**Kick-off: robot vacuum and mop**

Retail partners want one floor robot for flats with mixed flooring. It must sweep, vacuum and wipe in one pass, for owners who now buy two machines. We plan 200,000 a year. Factory cost, without the dock, should stay under 75 euros.

**Size and mass**
- Rigid body at most 370 mm across and 90 mm high, to pass under furniture. Soft bristles may reach further.
- At most 3.5 kg without water.
- It must turn round in a dead end without backing out.

**Cleaning**
- Hard floors and short-pile carpet, at 0.25 m/s or more. It must sweep right up to the skirting.
- At least 0.3 l of dust and 0.25 l of water. One filling must wet the mop for an hour.
- Wiped width at least 250 mm.
- Emptying the dust must not mean touching wet parts. Hair must come off the brushes without tools.

**Power**
- 14.4 V nominal, 26 W average, 1.6 hours on a charge.

**Loads**
- 100 N pushed backward on the nose.
- 60 N pressed down on whatever carries the nose.
- 0.6 N m at a jammed drive wheel.

**Safety**
- IEC 60335-2-2.
- It must notice furniture at 6 N or less, and must not drive forward over a stair.
- Lifting it must stop everything that turns. The stop button must work even if the software hangs.

**Existing dock, not to be changed**
- Two spring contacts 71 mm apart, 43.5 mm behind the point where the nose touches. They press upward on surfaces 9 to 11 mm above the floor, with 20 V and up to 1 A.
- The robot may stop up to 6 mm off in either direction.
- The dock sends coded infrared beams at 38 kHz.

Homes mean hair, grit, wet floors and detergent. Processes and suppliers are open.

---

**Round, because of dead ends**

A square-nosed body takes a wider roll. At the full 370 mm, with its axle halfway along, its front corners swing at 185 × √2 = 262 mm from the turning centre, so it jams where it drove in. A round body turns nearly within its own outline. I take 330 mm for the body and 333 mm over the bumper. The axle sits 7 mm ahead of the centre, so the tail swings out by only that much.

The wheels set the height. A 68 mm tyre, with its arm up, tops out 10.9 mm below the top face. That gives 79 mm overall, with 10 mm under the belly.

**Dust in the middle, water at the tail**

One rear cartridge for dust and water saves a lid. But the mop hangs under that cartridge, so every emptying would start with the wet pad. I separate them. The bin lifts out through a top lid, and the tank slides out to the rear once the mop plate is pulled down.

- Bin: 149 × 62 × 45.5 mm inside is 0.42 l. The filter and the lid's finger wells take about 0.06 l, which leaves 0.36 l.
- Tank: about 80 cm² of plan by 40 mm is 0.32 l. The latch recess and the hollow base roughly cancel, so I count on 0.3 l.

**Reaching the skirting**

The roll's blades are 132 mm long, so they cover 66 mm each side of the centreline. Two side brushes at x = ±97 mm, with a 74 mm tip radius, cover from 23 to 171 mm. They overlap the roll by 43 mm and pass the bumper's side by 4.5 mm.

Three chevron rows of TPU blades and three of bristles sweep dirt to a 60 mm throat. The blades reach 1.5 mm below floor level and fold over. A guard with two finger latches releases the roll, and the side brushes pull off, so cleaning needs no tools.

**Passive mop, brushed motors**

Rotating mops scrub better, but add two gear motors and their seals. The cost aim decides for a dragged microfibre pad, about 290 mm wide. A 4 ml/min pump feeds it through three outlets, and 0.3 l lasts 75 minutes. For the same reason wheels, roll and side brushes use brushed can motors with plain bearings, and navigation relies on wheel encoders and a gyro.

**Keeping the tyres loaded**

Two wheels, a front caster and a rear roller make four supports, so rigid wheels would lose grip on uneven floors. Each wheel swings on a 52.5 mm arm through 26°, a drop of 21 mm.

The arm's spring has a rate of about 0.52 N/mm and 4.5 N of initial tension. Stretched from 60 to 97 mm it pulls (97 − 60) × 0.52 + 4.5 = 24 N. Acting 21 mm from the pivot, it gives 24 × 21 / 51.4 = 9.8 N at the tyre. Two tyres push 20 N against a weight of 29 N. The body therefore stays down on the arms' stops while the centre of mass is within about 35 mm of the axle. The battery sits ahead, the blower and tank behind.

**Wheel torque**

I take drag from pad, roll and carpet as a fifth of the weight: 6 N, or 3 N × 0.034 m = 0.10 N m per wheel. The drive is rated at 0.2 N m and 85 rpm, which is 0.30 m/s.

The reduction is 59.7 : 1. Two stages would need 7.7 each; at module 0.8 a 12-tooth pinion then needs a 93-tooth wheel of 74 mm, larger than the tyre. Three stages fit in the arm.

When jammed, 0.6 N m at the last wheel's 17.2 mm pitch radius is 35 N on a tooth. With a form factor of about 0.3, the nylon pinion sees 35 / (4.8 × 0.8 × 0.3) = 30 MPa. The motor bridge limits current at that torque. The steel axle drives through squares at both ends and runs in two sintered bushes. With the whole robot on one wheel the inner bush carries 44 N, or 44 / (6 × 4) = 1.8 MPa.

**Nose: bumper, caster, stairs**

The bumper slides 4 mm on two guide pegs 224 mm apart. Struck on one side, it rocks about the far peg and works the near switch alone. Its two springs, at 0.2 N/mm each and 10 mm compressed, push back with 4 N at full travel. If one 4 mm peg takes all 100 N at a lever of 1.3 mm, it bends at 21 MPa.

The caster's 2 mm pin spans 16 mm. With 60 N at mid-span it sees 60 × 16 / 4 / 0.785 = 306 MPa, so it is steel. The cup's thrust face carries about 1.5 MPa on average.

The front stair sensor looks down 149.5 mm ahead of centre; the caster touches at 114 mm. At 0.30 m/s the robot has 35.5 / 303 = 0.12 s to stop.

**Battery and boards**

26 W × 1.6 h is 42 Wh. Four 18650 cells in series at 3.0 Ah hold 43 Wh. Laid flat in two rows they need 37 mm of depth, but only 31 mm lies between roll guard and caster. Rather than enlarge the body, I stand the pack on edge: 134 × 19 × 37 mm.

One main board lies above it, with sockets round its edge. The stop button and the controller's watchdog each drop the motor rail by a latch, without the program. Wheel leads leave near the arm pivots. Button, speaker and bin sensor share one lead, long enough to plug in while the top stands beside the chassis.

**Making 200,000 a year**

- Housings are moulded in ABS, with PC-ABS for the top shell and bumper, which take knocks. Their main walls are 2 to 2.5 mm. Most inner posts and ribs stand along the mould's opening direction, so the chassis needs only one slide, for the water connection.
- Arms and covers are glass-filled nylon, because they hold gear centres and pivots. Gears are acetal running against nylon.
- Motor pinions are hobbed brass, to keep their press fit on thin shafts.
- Axles are cold headed, which forms both squares without milling. Charging pads are stamped.
- The roll core is extruded tube, drilled and tufted, with blades moulded on.
- Seals are pressed or extruded rubber; flat gaskets are die cut.

Motors, blower, pump, battery, switches, bushes and screws are bought.

**Order of assembly**

Wheel drives, side drives, cleaning head and blower are built first and lowered into the chassis from above. The wheel caps are screwed down before the arm springs are hooked on through a slot. Boards and leads follow, then the tank from the rear, then the complete top with six screws from below, then the bumper with its strip. Battery, roll, guard, brushes and mop go on last and are the service items.

**Check against the brief**

- Width and height: met, 333 and 79 mm.
- Mass: about 3 kg on estimate, for 3.5 kg allowed; not shown until the parts are added up and weighed.
- Dead ends: missed where the gap is narrower than 344 mm, since the tail swings 172 mm from the axle's middle and touches there; met in wider ones. The program first backs the robot about 20 mm off the end wall. For the tighter gaps both wheel drives must move back 7 mm, and so must what lies behind them: the mop's front edge, which a hanging tyre would otherwise rub, the exhaust passage, and the tank's left front with its mop peg. That costs about 0.01 l of water. How these parts share the room has to be worked out before release; the model doesn't have it yet.
- Speed: met, 0.30 m/s at rated load; carpet to be tested.
- Skirting: met along a wall beside the robot, 4.5 mm past the side. Missed at a wall straight ahead, where the bristles end 8.5 mm short of the nose. There the program turns the robot and runs it along the wall; whether it keeps within 4.5 mm is to be tested. Missed in inner corners too, where the bristles end 33 mm short at best: a longer or swing-out side brush has to be worked out.
- Dust: met, 0.36 l. Water: about 0.3 l and 75 minutes, to be confirmed by filling.
- Wiped width: met, about 290 mm. Whether three outlets wet all of it is to be tested.
- Dry emptying and tool-free hair removal: met.
- 14.4 V: met. Run time: 43.2 / 26 = 1.66 h with a new pack. The 26 W average is to be tested; carpet and ageing will shorten the run. A loss of 4 % already misses 1.6 h, so the pack needs cells of about 3.5 Ah.
- 100 N, 60 N and 0.6 N m: by the sums above, guide peg, caster pin and gear teeth stay below the yield of ABS (about 40 MPa), drawn stainless steel (400) and damp nylon (40); repeated jams and the housings round them are to be tested.
- Touch force: 4 N plus friction and switch levers, to be tested. A blow square from the side lands 108 mm behind the guide pegs, so it rocks the bumper too. The springs, then 9 and 7 mm compressed and 174 and 50 mm from the far peg, resist it with 0.2 × (9 × 174 + 7 × 50) / 108 = 3.5 N. But the bumper stands only 1.5 mm proud of the body, and the switch trips here after 1.3 mm plus up to 0.25 mm of play at the peg. A flat face can thus meet the body first: the bumper must stand further out, and then be tested.
- Stairs: three sensors, all in front; stopping within 0.12 s is to be tested. Reversing is unguarded, so the robot could fall on someone below. The program therefore lets it back only along the way it came; to be tested. Set on the dock by hand, it has no such way: there it backs off just far enough to turn, and the manual tells the owner to keep the dock away from stairs.
- Lifting: dropped wheels press switches, on which the controller cuts all drives; to be tested.
- Stop button: a hardware latch cuts the motor rail; to be tested with the software halted. IEC 60335-2-2: to be tested.
- Mop: without it the pump would wet the bare floor, where someone could slip. So a magnet in the plate works a Hall switch in the chassis, and the controller runs the pump only while that switch is on; to be tested. The magnet is ferrite, which doesn't rust, and at 5 mm gives about 15 mT, where the switch needs 1.5 mT. A plate without its pad still deceives the switch; the manual warns of that, but it stays open until the magnet moves into the pad, where it would still give about 3 mT. On carpet the wet pad drags along; the model has no lift for it yet, and one must be designed.
- Dock contacts: met. Pads lie 71 mm apart, 43.5 mm behind the nose and 9.6 mm above the floor. They measure 17 × 14 mm, so they reach at least 7 mm from their middles, for 6 mm needed. Two receivers take the dock's beams; homing on them is to be tested.
- Hair, grit, wet floors and detergent: to be tested, above all detergent on the ABS tank's welds and grit at the wheels' bushes.
- Cost: not costed; the parts list must be priced against 75 euros. The passive mop, brushed motors, plain bearings and simple navigation serve it.

Trade-offs I accept:
- The arm leads, so forward pull unloads a wheel that is off its stop by 45 / 51 of that pull. At a friction of 0.6 it still pulls 3.9 N.
- The cleaning head does not float.
- The caster trails by only 4 mm and needs its grease to swivel.
- A 46 mm impeller at 15,000 rpm has an ideal limit of 1.2 × 36² = 1.6 kPa, so on carpet the roll does most of the work.

design.py (build123d, millimetres) builds the pieces and their assembly, and ends with product, the parts list, where each made piece names the folder of its shop programs. Its other words: bodies: what moves as one, the first standing still; joins: how the copies of a body hold; joints: a tree, each at 0 in the pose drawn; stops: copies that meet at the end of a range; couples: gears, screws, belts and cables; followers: pushed along until they touch; springs: their two ends; cables: drawn only; order: each copy with the way it comes from, and how far; show: about six seconds of the product at work; yearly: how many are made in a year; spec: the ratings, loads, sizes and flows of such a product; drives: what moves each axis. Part 1 of 4:

FILE: design.py
"""Round robot vacuum and mop, lying on its back: z = 0 is its top face, +y its nose, +x its left side."""

import functools
import math

from build123d import *


# Skin
BODY_R, BUMPER_R = 165, 166.5
BELLY, LEDGE, GROUND = 69, 60, 79  # levels of the flat belly, the ledge round it and the floor that it drives on
BELLY_R, LEDGE_R, BEVEL = 135, 149, (2, 1)  # the bevel round the ledge: width and height
WALL, THIN, GAP, DRAFT = 2.5, 2, 0.3, 0.6
FLOOR, RIM, ROOT = BELLY - WALL, LEDGE - WALL, BELLY - 1  # inside of the belly, of the ledge, and the foot of ribs
DECK, CEILING = 4.3, 6.8  # faces of the top shell under the lid
LID_R, LID_FLAT_R, GROOVE_R, BADGE_D = 148.5, 144, 98, 26
SEAM, SEAM_GAP = 55, 1.2  # between lid and front panel
BODY_END, BUMPER_END = -5, 1
VENT_ANGLE, VENT_LEVEL, VENT_D, VENT_PITCH, VENT_ROWS, VENT_COLUMNS = -43, 30, 2.4, 3.6, 8, 7
LABEL = (-24, 24, -69, -37)
DRAINS = [(107.5, -53), (107.5, -59.5), (45, -64), (0, -29)]
FENCE_R, REAR_WALL_R, RIB, RIB_PITCH = 150, 161, 1.5, 19  # walls and ribs of the chassis

# Screws: thread-forming pan heads 2.9 and 2.2, with pilot holes of 0.8 d
PILOT, CLEAR, BOSS = 2.3, 3.3, 6
SMALL_PILOT, SMALL_CLEAR, SMALL_BOSS = 1.75, 2.5, 4.8
CASE_SCREWS, CASE_SPLIT = [(151, -17), (111.5, -95), (68, 116)], 16  # on each side

# Lid hinges and button
HINGE_X, HINGE_Y, HINGE_Z, HINGE_T, LID_OPEN = 103.5, 66, 5.5, 12, 100  # the open lid leans past centre
NECK_R, NECK_T, HINGE_FOOT = 12.1, 4, 28  # inside and thickness of the gooseneck, whose stubs are as thick
PANEL_SCREWS, PANEL_SPLIT = [(HINGE_X - 12, 59.5), (HINGE_X + 12, 59.5), (30, 112)], 8  # on each side
LID_LATCH_AT, LID_LATCH, LID_LATCH_SEAT, MAGNET_D, MAGNET_T = (0, -114.5), (12, 9), 6.5, 6, 3  # push latch under the lid
LID_PUSH, LATCH_PUSH, LATCH_POP = 0.3, 1, 6  # degrees that the lid is pressed in; the plunger's way in and out
BUTTON_AT, BUTTON_D, BUTTON_TRAVEL = (-56, 83), 26, 0.25
BUTTON_BOARD, BUTTON_BOARD_LEVEL, BUTTON_POSTS = (30, 22), 13, 11

# Bumper
BUMPER_TRAVEL = 4
STRIP_R, STRIP_T, STRIP_SCREW_R, STRIP_SCREW_ANGLES = 149, 2, 158, (7.3, 33, 54.3, 78)
FLANGE_R, FLANGE = 150.2, (55.7, 57.7)  # the chassis's edge, on which the strip slides
GUIDE_AT, GUIDE_D, BUMPER_ROCK = (112, 108.5), 4, 1  # struck on one side, it rocks so many degrees about the other side's peg
WINDOW_X, WINDOW_Z = 154, (15, 29)
BUMP_SPRING_X, BUMP_SPRING_Y, BUMP_Z = 62, (126, 146), 44
BUMP_SWITCH_AT, FINGER_AT = (38, 136), (54.5, 146.8)
CLIFF_R, CLIFF_ANGLES, CLIFF = 149.5, (25, 90, 155), (16, 6, 10)
SENSOR_R, SENSOR_ANGLES, SENSOR_BOARD, NOSE_BOARD, SENSOR_LEVEL = 137.5, (29, 68, 112, 151), (26, 14), (32, 14), 24
SENSOR_HOLES = [(0, 0), (4.6, 0)]  # screw and peg
BAFFLE = (140.5, 156)  # between the two receivers of the dock's beams

# Microswitch 13 x 6
SWITCH_T, SWITCH_PITCH, SWITCH_HINGE, SWITCH_PRESSED = 5.8, 6.5, (-5.4, 5.3), 6.1
SHORT_LEVER, LONG_LEVER = 10.8, 23.5
SWITCH_SWING, SWITCH_WORKED = 10.5, 9.3  # degrees of its lever: in all, and as far as the robot presses it; it trips at 4.5
SWITCH_POST, SWITCH_PEG, SWITCH_PILOT = 3.8, 1.9, 1.25  # it sits on a peg and is held by a 1.6 screw

# Gears, as (module, teeth, profile shift)
PINION, FIRST_WHEEL = (0.5, 12, 0.3), (0.5, 48, -0.3)
FIRST_PINION, SECOND_WHEEL = (0.5, 12, 0.3), (0.5, 50, -0.3)
SECOND_PINION, AXLE_WHEEL = (0.8, 12, 0.3), (0.8, 43, -0.3)
ROLL_PINION, IDLER, ROLL_WHEEL = (0.6, 12, 0.3), (0.6, 22, -0.3), (0.6, 20, 0.3)
SIDE_PINION, SIDE_WHEEL = (0.5, 10, 0.35), (0.5, 56, -0.35)
BACKLASH, PIN_D, PINION_L, PINION_PRESS = 0.06, 2, 3.5, 0.02
PINION_Z, FIRST_Z, SECOND_Z, THIRD_Z = 2.8, 3.3, 6.1, 9.3  # levels above the motor's face


def centres(a, b):
    return a[0] * (a[1] + b[1]) / 2


# Drive wheels
TYRE_R, TYRE_W, TYRE_X, HUB_R, TREAD, TREAD_COUNT = 34, 17, 106, 28.8, 0.8, 18
RIM_R, TYRE_KEYS, TYRE_STRETCH = 31.2, 12, 0.7  # the tyre's bore is moulded 2.4 % small
ARM_X, PIVOT_Y, PIVOT_Z, ARM_ANGLE, ARM_SWING = 124, -44.5, 34, 38, 26
FIRST_X = centres(PINION, FIRST_WHEEL)
SECOND_X = FIRST_X + centres(FIRST_PINION, SECOND_WHEEL)
ARM_L = SECOND_X + centres(SECOND_PINION, AXLE_WHEEL)
ARM_R, ARM_END_R, ARM_SPLIT, ARM_W, COLLAR_L, TRUNNION_D = 16, 22, 12, 16.5, 23, 8
ARM_SCREWS = [(-11.3, 0), (22, -14.3), (38, -19.5)]
STOP_R, STOP_D, LEVER_R, LEVER_D = 22, 5, 21.5, 4  # stop peg and spring peg
AXLE_D, AXLE_BUSH_D, BUSH_Z = 6, 9, (-6, 5.1)
AXLE_PIN, AXLE_GROOVE = (AXLE_D, 28, 10, 2), (5.4, -20.5, -19.3)  # shank and head, across and long; the groove that keeps the hub on
HEAD_FLATS, TIP_FLATS, TIP_L = 8, 4.5, 7  # squares that key the axle to its gear and to the hub
SPRING_X, ANCHOR_Y, ANCHOR_D, ARM_SPRING_D = 132, 43, 5, 8.5
WELL = (101.6, 143.9, -64, 50)
CAP_TOP, CAP_SCREWS = 7, [(96.6, -16), (96.6, 16), (149, -35)]
DROP_SWITCH_X, DROP_SWITCH_Z, FINGER_L = 116.5, 10.6, 13.5
TROUGH = (87, 4, 10, 18.6)  # on the cap, for the leads that pass it: inner edge, both ends and floor
MOTOR_D, MOTOR_SCREWS, SHAFT_D, WHEEL_MOTOR_L, ROLL_MOTOR_L = 27.7, 8, 2.3, 32.6, 37.8  # 365 and 385 can motors
ENCODER_R, ENCODER_ANGLE = 7, 67.5  # the two Hall switches lie in quadrature round the 8-pole magnet

# Caster, rear roller and charging pads
CASTER_Y, SOCKET_R, SOCKET_FLOOR, STEM_D, STEM_TOP = 118, 19.5, 50, 4, 38
CASTER_TRAIL, CASTER_R, CASTER_W, STEM_PIN = 4, 9.5, 15, (STEM_D, 20, 6.5, 1.4)
ROLLER_Y, ROLLER_Z, ROLLER_R, ROLLER_W, PLINTH = -104, 71.7, 7, 17, (19, 20, 74)
CONTACT_AT, CONTACT, CONTACT_R, CONTACT_T = (35.5, 123), (17, 14), 2.5, 0.4
CONTACT_TAB, CONTACT_BEND, CONTACT_REACH = 6, 0.8, 3
CONTACT_LEG = WALL - 2 * CONTACT_BEND + math.pi / 2 * (CONTACT_BEND + CONTACT_T / 2) + CONTACT_REACH

# Side brushes
BRUSH_AT, BRUSH_HUB_R, BRUSH_R, BRUSH_RISE, BRUSH_PHASE = (97, 84), 12, 74, 15, {1: 34, -1: 37}
BRUSH_LEVEL, SLEEVE_L, TUFT_HOLE, TUFT_DEPTH, DISH_R, DISH_FLOOR = 71.5, 14, 2.7, 9, (15, 28), 62.5
SIDE_Z, SIDE_ANGLE, SIDE_R, SIDE_SPLIT, SIDE_H = 44, 130, 17, 9.8, 11.5  # gear case
SIDE_X = centres(SIDE_PINION, SIDE_WHEEL)
SIDE_MOTOR_D, SIDE_MOTOR_L, SIDE_SHAFT_D, SIDE_BOSS_D = 24.4, 30.8, 2, 6.45  # 370 can motor, with two M3 holes 17 apart
SIDE_EAR_R, SIDE_EAR_ANGLE, SIDE_MOTOR_SCREWS, SQUARE = 21, 142, 8.5, 5.2

# Main roll
ROLL_Y, ROLL_Z, ROLL_R, CORE_R, CORE_L, BLADE_L, TWIST, ROWS = 43, 60, 20.5, 10, 135, 132, -50, 3  # the chevrons' ends lead, and sweep toward the throat
BLADE_PHASE, BRISTLE_PHASE, TUFTS = 128, 68, 20  # tufts in a row
BLADE_ROOT, BLADE_TIP = 1.2, 0.8  # thin enough to fold over on the floor
CORE_WALL, CORE_HOLE, CORE_HOLE_DEPTH, BLADE_FOOT = 4, 2.5, 3, 7
CHAMBER_R, CHAMBER_X, BLOCK_R = 21, 70.7, 12.5
GUARD, GUARD_SEAT, GUARD_TOE, GUARD_LATCH_X, GUARD_LATCH_W = (82, 8, 67), 67, 63.5, 61, 14  # half width, rear and front edge
DRIVE_X, DRIVE_SPLIT, DRIVE_H, ROLL_FACE = 83, 11.2, 13, 4.8  # gear case
IDLER_X = FIRST_X + centres(ROLL_PINION, IDLER)
DRIVE_L = IDLER_X + centres(IDLER, ROLL_WHEEL)
DRIVE_EARS, DRIVE_SCREW = [(29, -12.8), (29, 12.8)], (-11, 0)
SMALL_BUSH, HUB_BUSH, IDLER_PIN_L, IDLER_Z = (3, 6, 4), (10, 13, 5), 10, SECOND_Z + 0.2  # bore, outside and length
HOUSING_SCREWS = [(87, 20), (76.5, 71)]  # on each side

# Battery, main board and speaker
BATTERY, POCKET_FLOOR, DOOR_FRONT, DOOR_SNAP_Y, DOOR_CATCH, DOOR_TOES = (134, 19, 37), 28, 113, 97.5, 57, (-52, 0, 52)
POCKET = (67.7, 70, 90.6)  # half width, rear and front; it and its door are as wide as a pack of 18650 cells needs
BOARD_AT, BOARD, BOARD_CORNER, BOARD_T, BOARD_LEVEL, BOARD_SCREW = (0, 93), (120, 62), (22, 16), 1.6, 23, (50, 102)
BATTERY_Y, TERMINAL_X, TERMINAL_SCREW = sum(POCKET[1:]) / 2, POCKET[0] + 1.8, (74.7, 78.5)
SPEAKER_AT, SPEAKER_D, HALL_AT = (-58, 52), 28, (-81.3, -5)
REAR_SOCKETS = {"roll": 33, "left wheel": 19, "mop sensor": 9.5, "blower": 2, "pump": -9}  # places along the main board's edges
LEFT_SOCKETS, RIGHT_SOCKETS = {"battery": 76, "left brush": 90}, {"right wheel": 73, "right brush": 90}
FRONT_SOCKETS, BUTTON_SOCKET = {"left sensors": 28.5, "dock": 15, "right sensors": -29}, (-30, 99)
SENSOR_SOCKET, SWITCH_SOCKET, SPEAKER_SOCKET, HALL_SOCKET = (-8.8, -1.5), (-15, -9.2), (0, -15), (15, -10)  # on the small boards

# Air way
BIN, BIN_TOP, BIN_RIM, BIN_BOTTOM, BIN_WALL = (77, -54.5, 14), 4.5, 6.7, 54.5, 2.3  # half width, rear and front face
BIN_LEAN, BIN_CHAMFER = 4, 1.5  # its front wall leans, and wedges it between the gaskets as it goes home
INLET, OUTLET, OUTLET_Y, GASKET_T, GASKET_W = (30, 32, 50), (24, 13, 22), -57.45, 4, 3  # half width and two levels
FLAP, FLAP_T, FLAP_STUDS, FLAP_STUD_Z, FLAP_STUD_D = (33, 21.5, 51.8), 0.8, (-24, 0, 24), 25, 3
FILTER, FILTER_Y, FILTER_GASKET_T = (72, 10, 42), -49, 4.5
BIN_SEAL, BIN_SQUEEZE, BIN_TAB, BIN_CATCH = 1.3, 0.3, (3, -24, 16), 15  # the tabs that carry the lid's latches: reach, place and width
FAN_Y, FAN_R, FAN_Z, FAN_EYE, FAN_EAR = -90, 30, (24, 50), 28, (43.5, -12)
EXHAUST_AT, EXHAUST, EXHAUST_X = (-65.2, 37), (10.5, 24), (32, 88)
BEND_WALL, BEND_FLOOR, BEND_MOUTH, BEND_SCREW = 1.2, 55.5, EXHAUST_X[1] + 0.5, (136, -71)
BEND_SPLIT = EXHAUST_AT[1] - EXHAUST[1] / 2 + BEND_WALL
FOAM_R, FOAM_SPAN = BODY_R - WALL - 4.3, (-12, 15)  # inner face of the exhaust foam, and its ends from the middle of the vent

# Tank, water line and mop
TANK_X, TANK_FRONT, TONGUE_Y, TANK_TOP, TANK_SPLIT, RAIL = 101.4, -75.6, -126, 15, 57, 2.5
LATCH_X, LATCH_FOOT, LATCH_TRAVEL, LATCH_POST, LATCH_EAR, CATCH_Y = 29, 30, 3, (37.5, -147), 18, -144
PLUG_AT, PLUG, FILL_D, TETHER = (-83, -98), (22, 36), 14, 19
PEG_AT, PEG_D, PEG_SOCKET_D, PEG_DEPTH = (84, -85.5), 9.3, 13, 10
COVER_SCREWS, COVER_TIP, DRAIN_AT, DRAIN_D = [(80.5, -99.5), (61, -114.5)], (67, -101), (70, -104.6), 5
WATER_X, WATER_Z, PUMP_Y, PUMP_W, NIPPLE_D, SPIGOT_SEAT = -30, 62, (-102, -66), 16, 3.4, 5.6
VALVE_DEPTH, VALVE_T = 4.5, 0.7
STRIP_Y, STRIP_X, OUTLETS = -18, 56, (-56, -10, 56)
PLATE_Z, PAD_Z, PAD_WINDOW, STRIPE, STRIPE_PITCH, BINDING = (71.8, 73.5, 75.5), (75.5, 78.5, 79.5), 21, 4.6, 13.2, 4
HOOK_TAPES, HOOK_TAPE = [(-75, -60), (75, -60), (0, -45), (0, -142)], (50, 16, 0.8)
MOP_FEET, PEG_COLLAR_D = [(75, -30), (117, -58), (20, -131)], 17  # the plate's seat on belly and tank, on each side
MOP_SENSOR_AT = (72, -17)  # on the chassis's floor, over a magnet in the mop plate

SIDES = (1, -1)  # left, right


# Plans and features that the pieces share
def rect(x0, x1, y0, y1, r=0):
    with BuildSketch() as plan:
        with Locations(((x0 + x1) / 2, (y0 + y1) / 2)):
            Rectangle(abs(x1 - x0), abs(y1 - y0))
        if r:
            fillet(plan.vertices(), r)
    return plan.sketch


def plate(width, length, *at, r=0):
    """Rectangles about the points at."""
    return Sketch() + [rect(x - width / 2, x + width / 2, y - length / 2, y + length / 2, r) for x, y in at or [(0, 0)]]


def discs(d, *at):
    with BuildSketch() as plan:
        with Locations(*(at or [(0, 0)])):
            Circle(d / 2)
    return plan.sketch


def poly(*corners):
    """A polygon; a third number rounds that corner."""
    with BuildSketch() as plan:
        Polygon(*[corner[:2] for corner in corners], align=None)
        for x, y, *radius in corners:
            if radius:
                fillet(plan.vertices().sort_by_distance((x, y, 0))[0], radius[0])
    return plan.sketch


def link(a, ra, b, rb):
    """Two circles and the tangents between them."""
    way = math.degrees(math.atan2(b[1] - a[1], b[0] - a[0]))
    side = math.degrees(math.acos((ra - rb) / math.dist(a, b)))
    with BuildSketch() as plan:
        with BuildLine():
            near = ThreePointArc(polar(ra, way + side, a), polar(ra, way + 180, a), polar(ra, way - side, a))
            far = ThreePointArc(polar(rb, way - side, b), polar(rb, way, b), polar(rb, way + side, b))
            Line(near @ 1, far @ 0)
            Line(far @ 1, near @ 0)
        make_face()
    return plan.sketch


def grown(plan, by):
    return Sketch([Face(face.outer_wire().offset_2d(by, Kind.INTERSECTION)) for face in plan.faces()])


def frame(plan, width):
    return plan - grown(plan, -width)


def both(plan):
    """A plan and its mirror image on the other side."""
    return plan + Sketch([-face for face in plan.mirror(Plane.YZ).faces()])


def pairs(*points):
    return [(s * x, y) for s in SIDES for x, y in points]


def polar(r, angle, about=(0, 0)):
    return about[0] + r * math.cos(math.radians(angle)), about[1] + r * math.sin(math.radians(angle))


def arc_wall(r, start, end):
    """Plan of a wall inside radius r, between two angles."""
    return frame(discs(2 * r), WALL) & poly((0, 0), polar(2 * r, start), polar(2 * r, end))


def lattice(region, pitch):
    """Plan of crossed ribs within a region."""
    steps = [(k + 0.5) * pitch for k in range(-7, 7)]
    return (plate(RIB, 2 * BODY_R, *[(x, 0) for x in steps]) + plate(2 * BODY_R, RIB, *[(0, y) for y in steps])) & region


def round_rim(r, angles):
    """Places on a circle, with their y pointing outward."""
    return [Location((*polar(r, angle), 0), (0, 0, angle - 90)) for angle in angles]


def pad(plan, z0, z1, draft=DRAFT, on=Plane.XY, mode=Mode.ADD):
    """Extrudes a plan from level z0 to z1 of the plane on; it narrows on the way by draft."""
    solids = []
    for face in plan.faces():
        solid = Solid.extrude(Pos(0, 0, z0) * face, (0, 0, z1 - z0))
        if draft:
            walls = [wall for wall in solid.faces() if abs(wall.normal_at().Z) < 0.5]
            solid = solid.draft(walls, Plane((0, 0, z0), z_dir=(0, 0, z1 - z0)), draft)
        solids.append(on * solid)
    add(solids, mode=mode)


def cut(plan, z0, z1, draft=0, on=Plane.XY):
    pad(plan, z0, z1, draft, on, Mode.SUBTRACT)


def turned(*profile, at=(0, 0), mode=Mode.ADD):
    """Revolves a profile of (r, z) corners about the upright through at."""
    revolve(Pos(*at) * (Plane.XZ * poly(*profile)), Axis((*at, 0), (0, 0, 1)), mode=mode)


def hook(profile, middle, width, parting, on):
    """A side profile on the plane on, whose flanks are drafted both ways from the level parting."""
    across = Plane((0, 0, 0), x_dir=on.z_dir, z_dir=-on.x_dir)
    flanks = [(middle + s * (width / 2 - abs(rise) / 60), parting + rise) for s in SIDES for rise in (-20 * s, 0, 20 * s)]
    with BuildPart() as catch:
        pad(profile, middle - width, middle + width, 0, on)
        pad(poly(*flanks), -200, 200, 0, across, Mode.INTERSECT)
    return catch.part


def pilots(at, d, mouth, bottom):
    """Drafted holes for thread-forming screws, with a lead-in."""
    cut(discs(d + 0.05, *at), mouth, bottom, DRAFT)
    cut(discs(d + 0.65, *at), mouth, mouth + math.copysign(0.4, bottom - mouth), 45)


def teeth(module, count, shift):
    """An involute spur gear of 20 degrees, with a tooth on +x."""
    pressure = math.radians(20)
    pitch = module * count / 2
    base, tip, root = pitch * math.cos(pressure), pitch + module * (1 + shift), pitch - module * (1.25 - shift)
    involute = lambda r: math.tan(a := math.acos(min(base / r, 1))) - a
    half = lambda r: math.degrees((math.pi / 2 + 2 * shift * math.tan(pressure) - BACKLASH / module) / count + involute(pitch) - involute(r))
    flank = (max(root, base), (max(root, base) + tip) / 2, tip)
    edges = []
    for angle in (360 * k / count for k in range(count)):
        rising, falling = [polar(r, angle - half(r)) for r in flank], [polar(r, angle + half(r)) for r in flank[::-1]]
        gap = [falling[-1], *(polar(root, a) for a in (angle + half(root), angle + 360 / count - half(root)) if root < base),
               polar(flank[0], angle + 360 / count - half(root))]
        edges += [Edge.make_three_point_arc(*rising), Edge.make_line(rising[-1], falling[0]), Edge.make_three_point_arc(*falling)]
        edges += [Edge.make_line(a, b) for a, b in zip(gap, gap[1:])]
    return Sketch([Face(Wire(edges))])


def meshed(angle, gear, mate, way):
    """How far mate is turned to mesh with gear, which is turned by angle and sees it in the direction way."""
    return way + 180 - 180 / mate[1] - (angle - way) * gear[1] / mate[1]


# Outlines that several pieces follow
def front_half(end):
    return poly((200, end - 13), (200, 200), (-200, 200), (-200, end - 13), (-LEDGE_R, end + 6.2), (LEDGE_R, end + 6.2))


def clear_of_bumper(r):
    """What a circle on the bumper leaves free, pushed straight back or rocked either way."""
    sway = GUIDE_AT[1] * math.radians(BUMPER_ROCK) + 0.05
    return discs(2 * r, (0, -BUMPER_TRAVEL)) & discs(2 * r, (sway, -BUMPER_TRAVEL / 2)) & discs(2 * r, (-sway, -BUMPER_TRAVEL / 2))


def shoulder(r, crown, inner, foot, cored=True):
    """Profile of the rounded shoulder and the side wall of radius r."""
    lean = (RIM - foot) * 0.7 / 52
    inside = [(r - 0.7 - WALL, 7.2, 6), (crown + 2.8, 5), (crown + 1.8, CEILING)] if cored else [(r - 0.7 - WALL, CEILING, 5)]
    return [(inner, DECK), (crown, DECK), (crown + 0.8, 2.7), (r - 0.7, 5.2, 8.5), (r - lean, foot), (r - lean - WALL, foot), *inside, (inner, CEILING)]


def bevel(r):
    """Profile of the ledge's outer edge, at radius r."""
    return [(r, LEDGE - BEVEL[1]), (r - BEVEL[0], LEDGE)]


def belly(inside=0):
    """Profile of the underside, from the ledge inward."""
    return [(LEDGE_R - 0.3 * inside, LEDGE - inside), (BELLY_R - 0.3 * inside, BELLY - inside), (0, BELLY - inside)]


def bay(half=TANK_X):
    """The room of the tank, open to the rear."""
    side = [(39, TONGUE_Y, 6), (61, -109, 35), (69, TANK_FRONT, 7), (half, TANK_FRONT, 9), (half, -200)]
    return poly(*side, *[(-x, *rest) for x, *rest in side[::-1]])


def wheel_well():
    x0, x1, y0, y1 = WELL
    return poly((x0, y0, 3), (x1, y0, 5), (x1, y1 - 12, 5), (x1 - 7, y1, 5), (x0, y1, 3))


def on_arm(r, angle, swing=0):
    """(y, z) of a point of the wheel arm, given about its pivot."""
    return polar(r, ARM_ANGLE + angle - swing, (PIVOT_Y, PIVOT_Z))


STOP_ANGLE = ARM_SWING / 2 - ARM_ANGLE  # the stop peg swings evenly about the level of the pivot
LEVER_ANGLE = STOP_ANGLE - 90
LEVER_Y, LEVER_Z = on_arm(LEVER_R, LEVER_ANGLE)
DROP_SWITCH_Y = LEVER_Y + LEVER_D / 2 + SWITCH_PRESSED  # pressed only when the wheel hangs right out
DROP_LEAD = (DROP_SWITCH_Y + 2.5, DROP_SWITCH_Z + 2.4)
STRIP_SCREWS = pairs(*[polar(STRIP_SCREW_R, angle) for angle in STRIP_SCREW_ANGLES])
SIDE_SCREWS = pairs(*[polar(SIDE_EAR_R, SIDE_ANGLE + s * SIDE_EAR_ANGLE, BRUSH_AT) for s in SIDES])
FAN_SCREWS = [(s * FAN_EAR[0], FAN_Y + s * FAN_EAR[1]) for s in SIDES]
BUTTON_SCREWS = [(BUTTON_AT[0] + s * BUTTON_POSTS, BUTTON_AT[1]) for s in SIDES]
SWITCH_HOLES = [(s * SWITCH_PITCH / 2, 0) for s in SIDES]
DROP_PEG, DROP_SCREW = [(DROP_SWITCH_X + x, DROP_SWITCH_Y) for x, _ in SWITCH_HOLES]
BUMP_SCREW, BUMP_PEG = [(BUMP_SWITCH_AT[0] + x, BUMP_SWITCH_AT[1]) for x, _ in SWITCH_HOLES]
SENSOR_PLACES = round_rim(SENSOR_R, (*SENSOR_ANGLES, 90))  # the nose board is the last
SENSOR_SCREWS, SENSOR_PEGS = [[tuple((place * Pos(-x, y)).position)[:2] for place in SENSOR_PLACES] for x, y in SENSOR_HOLES]


# Body
def nose_platform(inside=0):
    return rect(inside - 47, 47 - inside, 100, 132 - inside, 8) + discs(2 * (SOCKET_R + 2.5 - inside), (0, CASTER_Y))


def door_outline():
    x, rear, _ = POCKET
    return poly((-x, rear, 2), (x, rear, 2), (x, DOOR_FRONT, 10), (-x, DOOR_FRONT, 10)) - discs(2 * SOCKET_R + 4.6, (0, CASTER_Y))


def dishes(inside=0):
    for at in pairs(BRUSH_AT):
        low, high = DISH_FLOOR - inside, BELLY + 1.3 - inside
        turned((0, low), (DISH_R[0] + inside / 4, low), (DISH_R[1] + 2.8 + inside / 4, high), (0, high), at=at, mode=Mode.SUBTRACT)


def chassis_skin():
    """All that the chassis may fill: the underside as it shows, and the room inside the top shell."""
    front = front_half(BODY_END)
    with BuildPart() as skin:
        turned((0, CEILING + GAP), (156, CEILING + GAP), (159, 8.3), (161.4, 13), (162.2, RIM), (BODY_R, RIM), *bevel(BODY_R), *belly())
        pad(nose_platform(), BELLY, LEDGE, -25)
        pad(plate(2 * PLINTH[0], 2 * PLINTH[1], (0, ROLLER_Y), r=9), BELLY, PLINTH[2], 30)
        pad(discs(22.6, (ROLL_Y, ROLL_Z)), DRIVE_X - 2, DRIVE_X + DRIVE_H + 3, 0, Plane.YZ)  # bulge over the roll's drive
        dishes()
        cut(front - clear_of_bumper(STRIP_R - 0.5), FLANGE[1], GROUND, -1)  # room for the bumper strip
        flange = discs(2 * FLANGE_R) + (plate(14, 18, *pairs((GUIDE_AT[0] - 1, GUIDE_AT[1] - 3.5)), r=2) & clear_of_bumper(BUMPER_R - WALL - 0.7))
        flange += [place * plate(CLIFF[0] + 4, CLIFF[1] + 4) for place in round_rim(CLIFF_R, CLIFF_ANGLES)]
        cut(front - flange, 0, FLANGE[1])
        cut(grown(bay(), 0.4), 0, GROUND)
    return skin.part


def chassis_room():
    with BuildPart() as room:
        turned((0, 50), (belly(WALL)[0][0], 50), *belly(WALL))
        pad(nose_platform(1.4), FLOOR, RIM, -25)
        pad(plate(2 * PLINTH[0] - 2, 2 * PLINTH[1] - 2, (0, ROLLER_Y), r=8), FLOOR, PLINTH[2] - WALL, 30)
        pad(discs(18.6, (ROLL_Y, ROLL_Z)), DRIVE_X - 2, DRIVE_X + DRIVE_H + 1, 0, Plane.YZ)
        dishes(WALL)
        cut(front_half(BODY_END - WALL) - clear_of_bumper(STRIP_R - 0.5 - WALL), 50, GROUND, -1)
    return room.part


def spigot_seat():
    """Hole through the bay's wall for the water spigot"""
    return Plane.XZ * Pos(WATER_X, WATER_Z, -TONGUE_Y - 5) * Solid.make_cylinder(SPIGOT_SEAT / 2, 80)


def pin_seat(y, z):
    """A roller's pin snaps into it from the side of the floor"""
    return discs(PIN_D + 0.1, (y, z)) + rect(y - 0.8, y + 0.8, z, GROUND)


def outer_saddle(swing):
    """Seat of an arm's outer pivot, and the notch whose floor stops the arm at swing"""
    y, z = on_arm(STOP_R, STOP_ANGLE, swing)
    floor = z + math.copysign(STOP_D / 2, z - PIVOT_Z)
    return discs(TRUNNION_D + GAP, (PIVOT_Y, PIVOT_Z)) + poly((y - 4.2, PIVOT_Z), (y - 3.6, floor), (y + 4, floor), (y + 4.6, PIVOT_Z))


def make_chassis():
    pocket = rect(-POCKET[0], POCKET[0], *POCKET[1:], 2)
    caster, roller, posts, wells = (0, CASTER_Y), (0, ROLLER_Y), pairs(BOARD_SCREW), pairs(*CASE_SCREWS)
    seat = BUMP_SPRING_Y[0]
    with BuildPart() as chassis:
        pad(discs(2 * BODY_R + 10), RIM, GROUND, 0)
        pad(front_half(BODY_END), FLANGE[0], RIM, 0)
        add(chassis_room(), mode=Mode.SUBTRACT)

        # Walls, pockets and posts on the inside
        pad(grown(bay(TANK_X + RAIL), 3.2) - grown(bay(TANK_X + RAIL), 0.7), ROOT, CEILING)
        pad(plate(RAIL + 1, THIN, *pairs(*[(TANK_X + 1.9, y) for y in (-88, -104, -116)])), ROOT, TANK_SPLIT + GAP)  # carry the tank's rails
        pad(both(frame(wheel_well(), WALL)), ROOT, PIVOT_Z)
        pad(grown(pocket, WALL), ROOT, POCKET_FLOOR - THIN)
        pad(grown(door_outline(), THIN), ROOT, BELLY - 2 * THIN)
        pad(both(rect(POCKET[0], POCKET[0] + THIN, POCKET[2], DOOR_SNAP_Y + 6)), ROOT, DOOR_CATCH, 0)
        pad(discs(2 * SOCKET_R + 2 * THIN, caster), ROOT, SOCKET_FLOOR - THIN)
        pad(discs(STEM_D + 4.5, caster), SOCKET_FLOOR - THIN, STEM_TOP)
        pad(plate(1.8, 8, *pairs((12, CASTER_Y))), SOCKET_FLOOR - THIN, BOARD_LEVEL)  # ribs under the main board
        pad(plate(8, 1.4, *pairs((43, POCKET[1] + 2), (18, POCKET[1] + 2))), POCKET_FLOOR - THIN, BOARD_LEVEL)
        pad(discs(11, *wells), ROOT, CASE_SPLIT)
        for (x, y), wall, top in zip(CASE_SCREWS, (WELL[1] - 1, TANK_X + RAIL + 2), (PIVOT_Z + 1, CASE_SPLIT + 1)):  # tie the wells to the walls beside them
            pad(both(rect(wall, x, y - 4.2, y + 4.2)), ROOT, top)
        pad(discs(10, *posts), ROOT, BOARD_LEVEL + 8.5)
        pad(discs(BOSS, *posts), BOARD_LEVEL, BOARD_LEVEL + 8.5, -DRAFT)
        pad(plate(ROLLER_W + 7, 26, roller, r=2) + plate(33, 5.4, roller), PLINTH[2] - 1, ROLLER_Z - ROLLER_R - 3)
        pad(plate(GUARD_LATCH_W + 6, 10, *pairs((GUARD_LATCH_X, -3))), ROOT, BELLY - 6)
        for start, end, top in ((28.5, 36, PIVOT_Z + 1), (35, 61, 9.5), (76.5, 81.5, 9.5)):  # behind the bumper, open at its sensors
            pad(both(arc_wall(FENCE_R, start, end)), FLANGE[0] + 1, top)
        pad(arc_wall(REAR_WALL_R, VENT_ANGLE + 8, -15.5) + arc_wall(REAR_WALL_R, 195.5, 226), RIM + 1, TANK_TOP)
        floor = rect(-98, 98, -56, -24) + rect(-50, 50, -12, 2) + both(rect(22, 62, POCKET[2] + 1, 116) + rect(82, 98, -30, 12)) + rect(23, 58, -112, -56)
        pad(lattice(floor - plate(8, 60, (WATER_X, -45)), RIB_PITCH), ROOT, BIN_BOTTOM + WALL + GAP)
        pad(both(rect(GUARD[0] - 8, GUARD[0] - 1, GUARD[2], GUARD[2] + 2)), ROOT, GUARD_TOE + 0.1)
        pad(frame(plate(14.6, 12.6, MOP_SENSOR_AT), 1.2), ROOT, FLOOR - 0.6)  # locates the mop sensor
        pad(plate(1.6, 26, *[(WATER_X + s * (PUMP_W / 2 + 0.75), sum(PUMP_Y) / 2) for s in SIDES]), ROOT, WATER_Z - 4)
        pad(plate(8, 1.4, (WATER_X, PUMP_Y[0] - 0.9), (WATER_X, PUMP_Y[1] + 0.9)), ROOT, FLOOR - 1.5, 0)  # the pump lies between these, under the blower
        pad(rect(POCKET[0] + 1, TERMINAL_SCREW[0], TERMINAL_SCREW[1] - 0.8, TERMINAL_SCREW[1] + 0.8), ROOT, POCKET_FLOOR + 11)
        pad(plate(1.6, 10, (EXHAUST_X[1] - 12, EXHAUST_AT[0])), ROOT, EXHAUST_AT[1] + EXHAUST[1] / 2 + 1.5)
        cradle = rect(-4.9, 4.9, seat - THIN, seat + 8) - rect(-3.2, 3.2, seat, seat + 9)
        pad(both(Pos(BUMP_SPRING_X, 0) * cradle), BUMP_Z - 5, ROOT, -DRAFT)
        pad(plate(1.4, 7, *pairs((BUMP_SPRING_X, seat + 3))), BUMP_Z + 3.2, ROOT, -DRAFT)
        pad(discs(SWITCH_POST, *pairs(BUMP_PEG)), BUMP_Z + SWITCH_T / 2, ROOT, -DRAFT)
        pad(discs(SWITCH_PEG, *pairs(BUMP_PEG)), BUMP_Z + SWITCH_T / 2, BUMP_Z, 0)
        pad(Sketch() + [link(screw, 1.2, peg, 1.5) for screw, peg in zip(SENSOR_SCREWS, SENSOR_PEGS)], SENSOR_LEVEL, ROOT, -DRAFT)
        pad(discs(1.8, *SENSOR_PEGS), SENSOR_LEVEL, SENSOR_LEVEL - 2, 0)
        with Locations(*round_rim(CLIFF_R, CLIFF_ANGLES)):
            pad(plate(CLIFF[0] + 3.4, CLIFF[1] + 3.4) - plate(CLIFF[0] + 0.3, CLIFF[1] + 0.3), FLANGE[0], FLANGE[0] - 8)
        screws = [(pairs(*CAP_SCREWS), PIVOT_Z, BOSS, PILOT, 22), (SIDE_SCREWS, SIDE_Z + SIDE_H, BOSS, PILOT, 8.1),
                  (FAN_SCREWS, FAN_Z[1], BOSS, PILOT, 15), (pairs(*HOUSING_SCREWS), ROLL_Z, SMALL_BOSS, SMALL_PILOT, 5.3),
                  ([TERMINAL_SCREW], POCKET_FLOOR, SMALL_BOSS, SMALL_PILOT, 8), (pairs(BUMP_SCREW), BUMP_Z + SWITCH_T / 2, SWITCH_POST, SWITCH_PILOT, 5),
                  (SENSOR_SCREWS, SENSOR_LEVEL, SMALL_BOSS, SMALL_PILOT, 7), ([BEND_SCREW], BEND_SPLIT, SMALL_BOSS, SMALL_PILOT, 7)]
        for at, top, boss, _, _ in screws:
            pad(discs(boss, *at), top, ROOT, -DRAFT)
        pad(plate(3.4, 4, *pairs(*[(x + math.copysign(3.8, ARM_X - x), y) for x, y in CAP_SCREWS])), PIVOT_Z + 1, ROOT, -DRAFT)
        add(chassis_skin(), mode=Mode.INTERSECT)

        # Openings and recesses in the underside
        inner, outer = WELL[0] + WALL + GAP, WELL[1] - WALL - GAP
        slot = poly((inner, -40, 1.5), (ARM_X + 0.5, -40, 1), (ARM_X + 0.5, -36.5), (outer, -36.5, 1), (outer, 31, 1), (ARM_X + 0.5, 31),
                    (ARM_X + 0.5, 37.5, 1), (inner, 37.5, 1.5))
        cut(both(slot), PIVOT_Z + 1, GROUND)
        cut(plate(GUARD_LATCH_W + 2, 14, *pairs((GUARD_LATCH_X, 1)), r=1), BELLY, BELLY - 4, 2)
        cut(rect(-GUARD[0] - GAP, GUARD[0] + GAP, GUARD[1] - GAP, GUARD[2] + GAP, 3) + plate(GUARD_LATCH_W + 1, 10, *pairs((GUARD_LATCH_X, 5.6))), ROLL_Z + 1, GROUND)
        cut(door_outline(), BELLY, BELLY - THIN)
        cut(pocket, BELLY - THIN, POCKET_FLOOR, DRAFT)
        cut(plate(7.6, 9, (POCKET[0], BATTERY_Y)), POCKET_FLOOR - THIN, POCKET_FLOOR + 10, DRAFT)  # for the battery's terminals
        cut(both(rect(POCKET[0] - 3, POCKET[0], DOOR_SNAP_Y - 4.5, DOOR_SNAP_Y + 7.5)), BELLY, DOOR_CATCH)
        cut(plate(8, 4, *[(x, POCKET[1] - 1) for x in DOOR_TOES]), FLOOR, POCKET_FLOOR - THIN, -DRAFT)  # for the door's toes
        cut(frame(plate(CONTACT[0] + 4.4, CONTACT[1] + 2.4, *pairs(CONTACT_AT), r=CONTACT_R + 1), 1), BELLY, BELLY - 0.3)
        cut(discs(2 * SOCKET_R, caster), BELLY, SOCKET_FLOOR, DRAFT)
        cut(discs(STEM_D + 0.2, caster), SOCKET_FLOOR, STEM_TOP)
        cut(discs(7.4, *wells), BELLY, CASE_SPLIT + THIN, DRAFT)
        cut(discs(CLEAR, *wells), CASE_SPLIT + THIN, CASE_SPLIT)
        cut(discs(6.4, *posts), BELLY, BOARD_LEVEL + 10, DRAFT)
        cut(plate(ROLLER_W + 3, 22, roller), PLINTH[2], ROLLER_Z - ROLLER_R - 1, DRAFT)
        cut(pin_seat(ROLLER_Y, ROLLER_Z), -14.2, 14.2, on=Plane.YZ)
        cut(rect(*LABEL, 2), BELLY, BELLY - 0.3)
        cut(link((-STRIP_X, STRIP_Y), 4.1, (STRIP_X, STRIP_Y), 4.1) + discs(2.4, *DRAINS) + discs(12, *pairs(BRUSH_AT)), LEDGE - 1, GROUND)
        cut(plate(1.2, CONTACT_TAB + 0.6, *pairs(*[(CONTACT_AT[0] + s * (CONTACT[0] / 2 + 0.5), CONTACT_AT[1]) for s in SIDES])), FLOOR, BELLY)
        guide_x, guide_y = GUIDE_AT
        cut(both(rect(guide_x - GUIDE_D / 2 - 0.8, guide_x + GUIDE_D / 2 + 0.25, guide_y - GUIDE_D / 2 - BUMPER_TRAVEL, guide_y + GUIDE_D / 2, 1.9)), *FLANGE)
        with Locations(*round_rim(CLIFF_R, CLIFF_ANGLES)):
            cut(plate(CLIFF[0] - 3, CLIFF[1] - 2), *FLANGE)

        # Saddles and stops of the wheel arms, pilot holes
        for s in SIDES:
            cut(discs(2 * ARM_R, (PIVOT_Y, PIVOT_Z)), s * (WELL[0] - 1), s * (WELL[0] + WALL + 1), on=Plane.YZ)
            cut(outer_saddle(0), s * (WELL[1] - WALL - 1), s * (WELL[1] + 1), on=Plane.YZ)
        for at, top, _, pilot, depth in screws:
            pilots(at, pilot, top, top + depth)
        pilots(posts, PILOT, BOARD_LEVEL, BOARD_LEVEL + 10)
        add(spigot_seat(), mode=Mode.SUBTRACT)
    return chassis.part


def vent_pins():
    """The exhaust holes in the side wall, in staggered rows."""
    wall = Plane(origin=(*polar(BODY_R - 6, VENT_ANGLE), VENT_LEVEL), x_dir=polar(1, VENT_ANGLE + 90), z_dir=polar(1, VENT_ANGLE))
    at = [((k - (VENT_COLUMNS - 1 - row % 2) / 2) * VENT_PITCH, row * VENT_PITCH * 0.9) for row in range(VENT_ROWS) for k in range(VENT_COLUMNS - row % 2)]
    return [wall * Pos(*point) * Solid.make_cylinder(VENT_D / 2, 10) for point in at]


def bin_well():
    return grown(rect(-BIN[0], BIN[0], *BIN[1:], 6), 0.6)


def bin_tabs():
    reach, y, width = BIN_TAB
    return plate(2 * reach, width, *pairs((BIN[0], y)), r=1)


def hinge_saddles(grow=0):
    """Plan of the seats of the hinges' stubs"""
    return plate(HINGE_T + 7.4 + 2 * grow, NECK_T + 0.2 + 2 * grow, *pairs((HINGE_X, HINGE_Y)))


def latch_recess(grow=0):
    """Plan of the seat of the push latch's flange"""
    return plate(LID_LATCH[0] + 2.6 + 2 * grow, LID_LATCH[1] + 2.6 + 2 * grow, LID_LATCH_AT)


def baffle():
    return rect(-0.8, 0.8, *BAFFLE)


def bay_mouth(mode):
    """Where the tank and its rails pass the side wall."""
    pad(rect(-TANK_X - 0.5, TANK_X + 0.5, -200, -100), RIM, TANK_TOP - 0.5, mode=mode)
    pad(rect(-TANK_X - RAIL - 0.5, TANK_X + RAIL + 0.5, -200, -100), RIM, TANK_SPLIT - 3.4, mode=mode)


def latch_notch():
    cut(rect(-LATCH_X, LATCH_X, -200, -100) - discs(2 * LID_R + 3), TANK_TOP, 0, -DRAFT)


def well_ports(mode):
    """Slots in the bin's well for the inlet and the outlet"""
    pad(plate(2 * INLET[0] + 10, 12, (0, BIN[2])), BIN_BOTTOM + WALL, INLET[1] - 4.6, mode=mode)
    pad(plate(2 * OUTLET[0] + 10.4, 12, (0, BIN[1])), BIN_BOTTOM + WALL, CEILING, mode=mode)


def bumper_ledge():
    """The bumper's lip rests on it"""
    return rect(-200, 200, 60, 200) & discs(2 * STRIP_R + 4)


def make_top_shell():
    well = bin_well()
    cups, well_floor = pairs(*PANEL_SCREWS), BIN_BOTTOM + WALL
    with BuildPart() as shell:
        turned(*shoulder(BODY_R, LID_R + 1.2, 140, RIM))
        cut(front_half(BODY_END), RIM + 1, 0, -DRAFT)
        pad(clear_of_bumper(STRIP_R - 1), DECK, CEILING, 0)
        ledge = bumper_ledge() - clear_of_bumper(STRIP_R - 3)
        pad(ledge & clear_of_bumper(STRIP_R - 1), CEILING, CEILING + GAP, 0)
        pad(ledge, CEILING + GAP, CEILING + 2.1, 0)
        bay_mouth(Mode.SUBTRACT)
        latch_notch()
        add(vent_pins(), mode=Mode.SUBTRACT)

        # Under the lid and inside
        pad(grown(well, WALL), CEILING, well_floor)
        pad(grown(bin_tabs(), 1 + THIN), CEILING, BIN_CATCH + 9)
        cut(grown(bin_tabs(), 0.8), DECK, BIN_CATCH + 7, DRAFT)
        cut(well, DECK, BIN_BOTTOM, DRAFT)
        cut(both(rect(GUARD_LATCH_X - 9, GUARD_LATCH_X + 9, -1, 11)), BIN_BOTTOM, well_floor)  # room for the guard's latches
        well_ports(Mode.SUBTRACT)
        pad(discs(BOSS + 0.4, *pairs(*CASE_SCREWS)), CASE_SPLIT, DECK + 0.5, -DRAFT)
        pilots(pairs(*CASE_SCREWS), PILOT, CASE_SPLIT, CEILING + 0.2)
        pad(discs(SMALL_BOSS + 4, *cups), CEILING, PANEL_SPLIT + 1.6)
        cut(discs(SMALL_BOSS + 0.7, *cups), DECK, PANEL_SPLIT, 1)
        pad(hinge_saddles(1.8), CEILING, HINGE_Z + NECK_T / 2 + 2, 0)
        cut(both(rect(HINGE_X - HINGE_T / 2 - GAP, HINGE_X + HINGE_T / 2 + GAP, HINGE_Y - HINGE_FOOT - 0.5, HINGE_Y + 5.5)), DECK, CASE_SPLIT)
        cut(hinge_saddles(), DECK, HINGE_Z + NECK_T / 2 + 0.1)
        pad(latch_recess(1.6), CEILING, LID_LATCH_SEAT + THIN, 0)
        cut(latch_recess(), DECK, LID_LATCH_SEAT)
        cut(plate(LID_LATCH[0] + 0.2, LID_LATCH[1] + 0.2, LID_LATCH_AT), DECK, LID_LATCH_SEAT + THIN)
        pad(rect(-25, 25, CATCH_Y - THIN, CATCH_Y), CEILING, 9.5)  # the tank's latch catches here
        pad(plate(1.4, 26, *pairs((55, -138))), CEILING, TANK_TOP - GAP)
        pad(plate(30, 1.4, (0, FAN_Y), (0, FAN_Y + 22)), CEILING, OUTLET[1] - THIN - GAP)  # keep the intake hood on
        pad(frame(discs(SPEAKER_D + 3, SPEAKER_AT), 1.4), CEILING, CEILING + 3, 0)
        pad(frame(plate(5, 15, HALL_AT), 1.4), CEILING, CEILING + 3, 0)
        pad(discs(SMALL_BOSS, *BUTTON_SCREWS), BUTTON_BOARD_LEVEL, CEILING, -DRAFT)
        pilots(BUTTON_SCREWS, SMALL_PILOT, BUTTON_BOARD_LEVEL, CEILING)
        pad(baffle(), CEILING + GAP, SENSOR_LEVEL - THIN)
        sound = plate(20, 4, (SPEAKER_AT[0], SEAM), r=1.5)  # the speaker sounds through the lid's seam
        light = discs(15, BUTTON_AT)  # for the button's stem and its lamp
        cut(discs(SMALL_CLEAR, *cups) + light + sound, DECK, PANEL_SPLIT + 1.6)
    return shell.part


def top_disc(rim):
    turned((0, 0), (LID_FLAT_R, 0, 3), (LID_R, WALL), (LID_R, rim), (LID_R - 2.2, rim), (LID_FLAT_R - 0.7, WALL), (0, WALL))
    turned((GROOVE_R - 0.6, 0), (GROOVE_R + 0.6, 0), (GROOVE_R + 0.3, 0.5), (GROOVE_R - 0.3, 0.5), mode=Mode.SUBTRACT)


def make_lid():
    """Its magnet lies on the plunger of a push latch: pressed at the rear, it pops up by 7 mm."""
    with BuildPart() as lid:
        top_disc(DECK - 1.2)
        cut(rect(-200, 200, SEAM - SEAM_GAP / 2, 200), 0, DECK)
        cut(discs(BADGE_D + 0.2), 0, 1)
        pad(plate(20, 1.2, *pairs((60, -122))), WALL, DECK - LATCH_PUSH, 0)  # end the push
        pad(plate(1.2, 56, *pairs((60, -20))), WALL, BIN_TOP - 0.7, 0)  # keep the bin down
        pad(plate(1.2, 10, *pairs(*[(HINGE_X + s * (HINGE_T / 2 + 0.7), SEAM - 9) for s in SIDES])), WALL, DECK - GAP, 0)  # locate the hinges
        pad(discs(MAGNET_D + 2.6, LID_LATCH_AT), WALL, DECK - GAP, 0)
        cut(discs(MAGNET_D + 0.2, LID_LATCH_AT), DECK, DECK - MAGNET_T, DRAFT)
    return lid.part


def make_badge():
    with BuildPart() as badge:
        pad(discs(BADGE_D), 0, 1, 0)
    return badge.part


def make_lid_hinge():
    """A gooseneck about its stubs, in the side view"""
    lid, outer = WALL - HINGE_Z, NECK_R + NECK_T
    with BuildPart() as hinge:
        neck = frame(discs(2 * outer), NECK_T) & poly((0, 0), (-30, 0), (-30, 30), polar(30, 180 - LID_OPEN - 9.5))
        spoke = Rot(0, 0, 180 - LID_OPEN) * rect(0, NECK_R + 1, -NECK_T / 2, NECK_T / 2)
        foot = poly((1 - outer, 1.2), (-outer - 1, 1.2), (-HINGE_FOOT, lid + 1.8), (-HINGE_FOOT, lid), (-NECK_R, lid), (-NECK_R, 0))
        for s in SIDES:
            pad(neck + spoke + discs(NECK_T + 1.4) + foot, 0, s * HINGE_T / 2)
            pad(discs(NECK_T), s * HINGE_T / 2, s * (HINGE_T / 2 + 3.5))
    return hinge.part


def make_front_panel():
    with BuildPart() as panel:
        top_disc(DECK - GAP)
        cut(rect(-200, 200, -200, SEAM + SEAM_GAP / 2), 0, DECK)
        cut(discs(BUTTON_D + 0.8, BUTTON_AT), 0, WALL)
        pad(discs(SMALL_BOSS, *pairs(*PANEL_SCREWS)), PANEL_SPLIT, WALL, -DRAFT)
        pilots(pairs(*PANEL_SCREWS), SMALL_PILOT, PANEL_SPLIT, WALL - 0.4)
        pad(plate(1.4, 6, *pairs(*[(HINGE_X + s * (HINGE_T / 2 + 1.9), HINGE_Y) for s in SIDES])), WALL, HINGE_Z - NECK_T / 2 - 0.1, 0)  # shut the hinges' saddles
        pad(plate(HINGE_T + 12, 1.5, *pairs((HINGE_X, SEAM + 1.5))), WALL, HINGE_Z - NECK_T / 2, 0)  # stop the open lid, between two screws
    return panel.part


def make_button():
    with BuildPart() as button:
        turned((0, 0.2), (BUTTON_D / 2, 0.2, 0.5), (BUTTON_D / 2, WALL + 0.2), (BUTTON_D / 2 + 1.3, WALL + 0.2), (BUTTON_D / 2 + 1.3, 3.8),
               (BUTTON_D / 2 - 1.5, 3.8), (BUTTON_D / 2 - 1.5, 2), (0, 2))
        pad(discs(5.8), 2, 7.4)
        cut(plate(2.36, 2.36), 7.4, BUTTON_BOARD_LEVEL - 7.3)  # square head of a 6 x 6 x 7.3 tactile switch
        cut(discs(1.8), BUTTON_BOARD_LEVEL - 7.3, 2, DRAFT)
    return button.part


def bumper_face(z):
    return BUMPER_R - (RIM - z) * 0.7 / 52


def window_opening():
    return rect(-WINDOW_X, WINDOW_X, 0, 200)


def bumper_fingers():
    """The seats of the springs and the fingers that work the switches"""
    seats = pairs((BUMP_SPRING_X, BUMP_Z))
    with BuildPart() as fingers:
        pad(plate(7, 1.8, *seats) + plate(1.8, 7, *seats) + discs(4, *seats), -BUMP_SPRING_Y[1], -BUMPER_R, -DRAFT, Plane.XZ)
        pad(discs(4, *seats), -BUMP_SPRING_Y[1], 4 - BUMP_SPRING_Y[1], 5, Plane.XZ)
        pad(plate(5, 1.8, *pairs((FINGER_AT[0], BUMP_Z))), -FINGER_AT[1], -BUMPER_R, -DRAFT, Plane.XZ)
        pad(discs(2 * BUMPER_R - WALL), 0, LEDGE, 0, mode=Mode.INTERSECT)
    return fingers.part


def lip_draft():
    """Under the ends of the bumper's lip, for the mould's slide"""
    with BuildPart() as wedge:
        pad(poly((-15, CEILING - 1), (60, CEILING), (60, CEILING + 1), (-15, CEILING + 1)), -BUMPER_R, BUMPER_R, 0, Plane.YZ)
        pad(discs(2 * (BUMPER_R - WALL - 5)), 0, CEILING + 1, 0, mode=Mode.INTERSECT)
    return wedge.part


def make_bumper():
    foot = LEDGE - STRIP_T
    with BuildPart() as bumper:
        turned(*shoulder(BUMPER_R, LID_R + BUMPER_TRAVEL + 0.5, STRIP_R, foot, cored=False))
        pad(front_half(BUMPER_END), LEDGE, 0, DRAFT, mode=Mode.INTERSECT)
        cut(window_opening(), *WINDOW_Z)
        add(lip_draft(), mode=Mode.SUBTRACT)
        for angles in (STRIP_SCREW_ANGLES, [180 - a for a in STRIP_SCREW_ANGLES]):
            with Locations(*round_rim(STRIP_SCREW_R, angles)):
                pad(discs(SMALL_BOSS + 0.4) + rect(-0.8, 0.8, 0, 7), foot - 9, foot - 1.6)
        pilots(STRIP_SCREWS, SMALL_PILOT, foot - 1.6, foot - 7.6)
        add(bumper_fingers())
    return bumper.part


def make_bumper_window():
    """The dark band that the infrared sensors look through"""
    top, bottom = WINDOW_Z[0] + 0.1, WINDOW_Z[1] - 0.1
    corners = [(0, top), (0, bottom), (WALL, bottom), (WALL + 0.05, bottom + 2), (WALL + 1.5, bottom + 2), (WALL + 1.5, top - 2), (WALL, top - 2), (WALL, top)]
    with BuildPart() as window:
        turned(*[(bumper_face(z) - depth, z) for depth, z in corners])
        pad(rect(0.1 - WINDOW_X, WINDOW_X - 0.1, 59, 200), bottom + 2, top - 2, DRAFT, mode=Mode.INTERSECT)
    return window.part

def make_bumper_strip():
    top = LEDGE - STRIP_T
    with BuildPart() as strip:
        turned((STRIP_R, top), (BUMPER_R, top), *bevel(BUMPER_R), (STRIP_R, LEDGE))
        pad(front_half(BUMPER_END), top, LEDGE, 0, mode=Mode.INTERSECT)
        with Locations(*round_rim(CLIFF_R, CLIFF_ANGLES)):
            cut(poly((-18, -4), (18, -4), (14, 3.5, 2), (-14, 3.5, 2)), top, LEDGE)  # the cliff sensors look through these
        pad(discs(7, *STRIP_SCREWS), top, top - 1.6, 0)
        cut(discs(4.6, *STRIP_SCREWS), LEDGE, top)
        cut(discs(SMALL_CLEAR, *STRIP_SCREWS), top, top - 1.6)
        pad(discs(GUIDE_D, *pairs(GUIDE_AT)), top, top - 3, 0)  # run in the chassis's slots
    return strip.part


def make_battery_door():
    """Three toes go under the rear edge of its opening and two square barbs hold its front, so the pack lies between them."""
    x, rear, inside, catch = POCKET[0] - GAP, POCKET[1] + GAP, BELLY - THIN, DOOR_CATCH - 0.1
    toe = poly((rear + 2, inside), (rear + 0.1, inside), (rear + 0.1, FLOOR - 0.1), (rear - 2.2, FLOOR - 0.1), (rear - 2.1, FLOOR - 1.9), (rear + 1.9, FLOOR - 1.9))
    arm = [(x - 1.6, inside), (x - 1.3, catch - 2.7), (x - 0.3, catch - 2.7), (x + 1.1, catch - 0.7), (x + 1.1, catch), (x + 0.1, catch), (x, inside)]
    with BuildPart() as door:
        pad(grown(door_outline(), -GAP), inside, BELLY, 0)
        pad(plate(2 * x - 6, 1.4, (0, rear + 1.1), (0, POCKET[2] - 1.4)), inside, inside - 4.5)  # ribs beside the pack
        for middle in DOOR_TOES:
            add(hook(toe, middle, 7, inside, Plane.YZ))
        for s in SIDES:
            add(hook(poly(*[(s * across, z) for across, z in arm[::s]]), -DOOR_SNAP_Y, 8, inside, Plane.XZ))
        cut(plate(2, 4, *pairs((x, DOOR_SNAP_Y - 6.5))), inside, BELLY)  # a blade reaches the barbs here
    return door.part


def make_battery_foam():
    with BuildPart() as foam:
        pad(plate(80, 6, r=1), 0, 3, 0)
    return foam.part


def charging_pad(folded):
    """A plate on the belly with two tabs through it, which are folded over inside."""
    x, t, r, reach = CONTACT[0] / 2, CONTACT_T, CONTACT_BEND, CONTACT_REACH
    straight = WALL - 2 * r if folded else CONTACT_LEG
    tab = (frame(discs(2 * (r + t), (x, -r)), t) & rect(x, x + 5, -r, 5)) + rect(x + r, x + r + t, -r - straight, -r)
    if folded:
        tab += (frame(discs(2 * (r + t), (x, r - WALL)), t) & rect(x, x + 5, r - WALL, -10)) + rect(x - reach, x, -WALL - t, -WALL)
    with BuildPart() as contact:
        pad(plate(*CONTACT, r=CONTACT_R), 0, t, 0)
        pad(both(tab), -CONTACT_TAB / 2, CONTACT_TAB / 2, 0, Plane.XZ)
    return contact.part


def make_charging_pad():
    return charging_pad(True)


# Caster and rear roller
def make_caster_cup():
    r, top, pocket = SOCKET_R - 1.5, GROUND - CASTER_R + 2.5, plate(CASTER_W + 1, 2 * CASTER_R + 1.6, (0, -CASTER_TRAIL), r=3)
    floor = GROUND - 2 * CASTER_R - 1.5
    with BuildPart() as cup:
        pad(grown(pocket, 1.5) + rect(-7, 7, -r, -CASTER_R), top - 1, floor - 1.6)
        turned((0, top - 0.8), (r - 1.1, top - 0.8, 5.2), (r - 0.8, floor), (r - 0.9, floor - 2), (0, floor - 2), mode=Mode.INTERSECT)
        turned((0, top), (r - 0.3, top, 6), (r, floor), (r - 1.6, floor), (r - 1.9, top - 1.6, 4.4), (0, top - 1.6))
        pad(plate(2 * r - 7, 4.4, (0, -CASTER_TRAIL)), top - 1.6, top - 5.5)
        cut(pocket, top, floor, DRAFT)
        pad(discs(STEM_D + 4.4), floor - 1.6, SOCKET_FLOOR + 0.2)
        cut(discs(STEM_D - 0.08), floor, SOCKET_FLOOR)  # the stem is pressed in
        cut(pin_seat(-CASTER_TRAIL, GROUND - CASTER_R), -12.2, 12.2, on=Plane.YZ)
    return cup.part


def barrel(r, width, crown):
    """A crowned roller on a steel pin, cored from both ends."""
    with BuildPart() as roller:
        with BuildSketch(Plane.XZ):
            with BuildLine():
                for s in SIDES:
                    arc = TangentArc((r, 0), (r - crown, s * width / 2), tangent=(-0.02, s))
                    Polyline(arc @ 1, (PIN_D / 2 + 0.1, s * width / 2), (PIN_D / 2 + 0.06, 0))
            make_face()
        revolve(axis=Axis.Z)
        for s in SIDES:
            cut(discs(2 * (r - crown - 1.4)) - discs(PIN_D + 2.6), s * width / 2, s * 0.9, 1)
    return roller.part


def make_caster_roller():
    return barrel(CASTER_R, CASTER_W, 1.8)


def make_rear_roller():
    return barrel(ROLLER_R, ROLLER_W, 0.8)


def headed_pin(d, length, head_d, head):
    with BuildPart() as pin:
        turned((0, -length), (d / 2 - 0.3, -length), (d / 2, 0.5 - length), (d / 2, 0), (head_d / 2, 0), (head_d / 2, head, 0.4), (0, head))
    return pin.part


def make_caster_stem():
    return headed_pin(*STEM_PIN)


# Gears
def pinion(gear, bore):
    with BuildPart() as wheel:
        pad(teeth(*gear), 0, PINION_L, 0)
        cut(discs(bore), 0, PINION_L)
    return wheel.part


def make_motor_pinion():
    return pinion(PINION, SHAFT_D - PINION_PRESS)


def make_side_pinion():
    return pinion(SIDE_PINION, SIDE_SHAFT_D)


def web(gear, face, level, depth, hub=13):
    """Thins a wheel between its hub and its rim."""
    cut(discs(gear[0] * (gear[1] - 9)) - discs(hub), level + face, level + face - depth)


def step_gear(wheel, face, small, length):
    with BuildPart() as gear:
        pad(teeth(*wheel), 0, face, 0)
        web(wheel, face, 0, 0.8)
        pad(teeth(*small), face, length, 0)
        cut(discs(PIN_D + 0.1), 0, length)
    return gear.part


def make_first_gear():
    return step_gear(FIRST_WHEEL, 2.5, FIRST_PINION, 6)
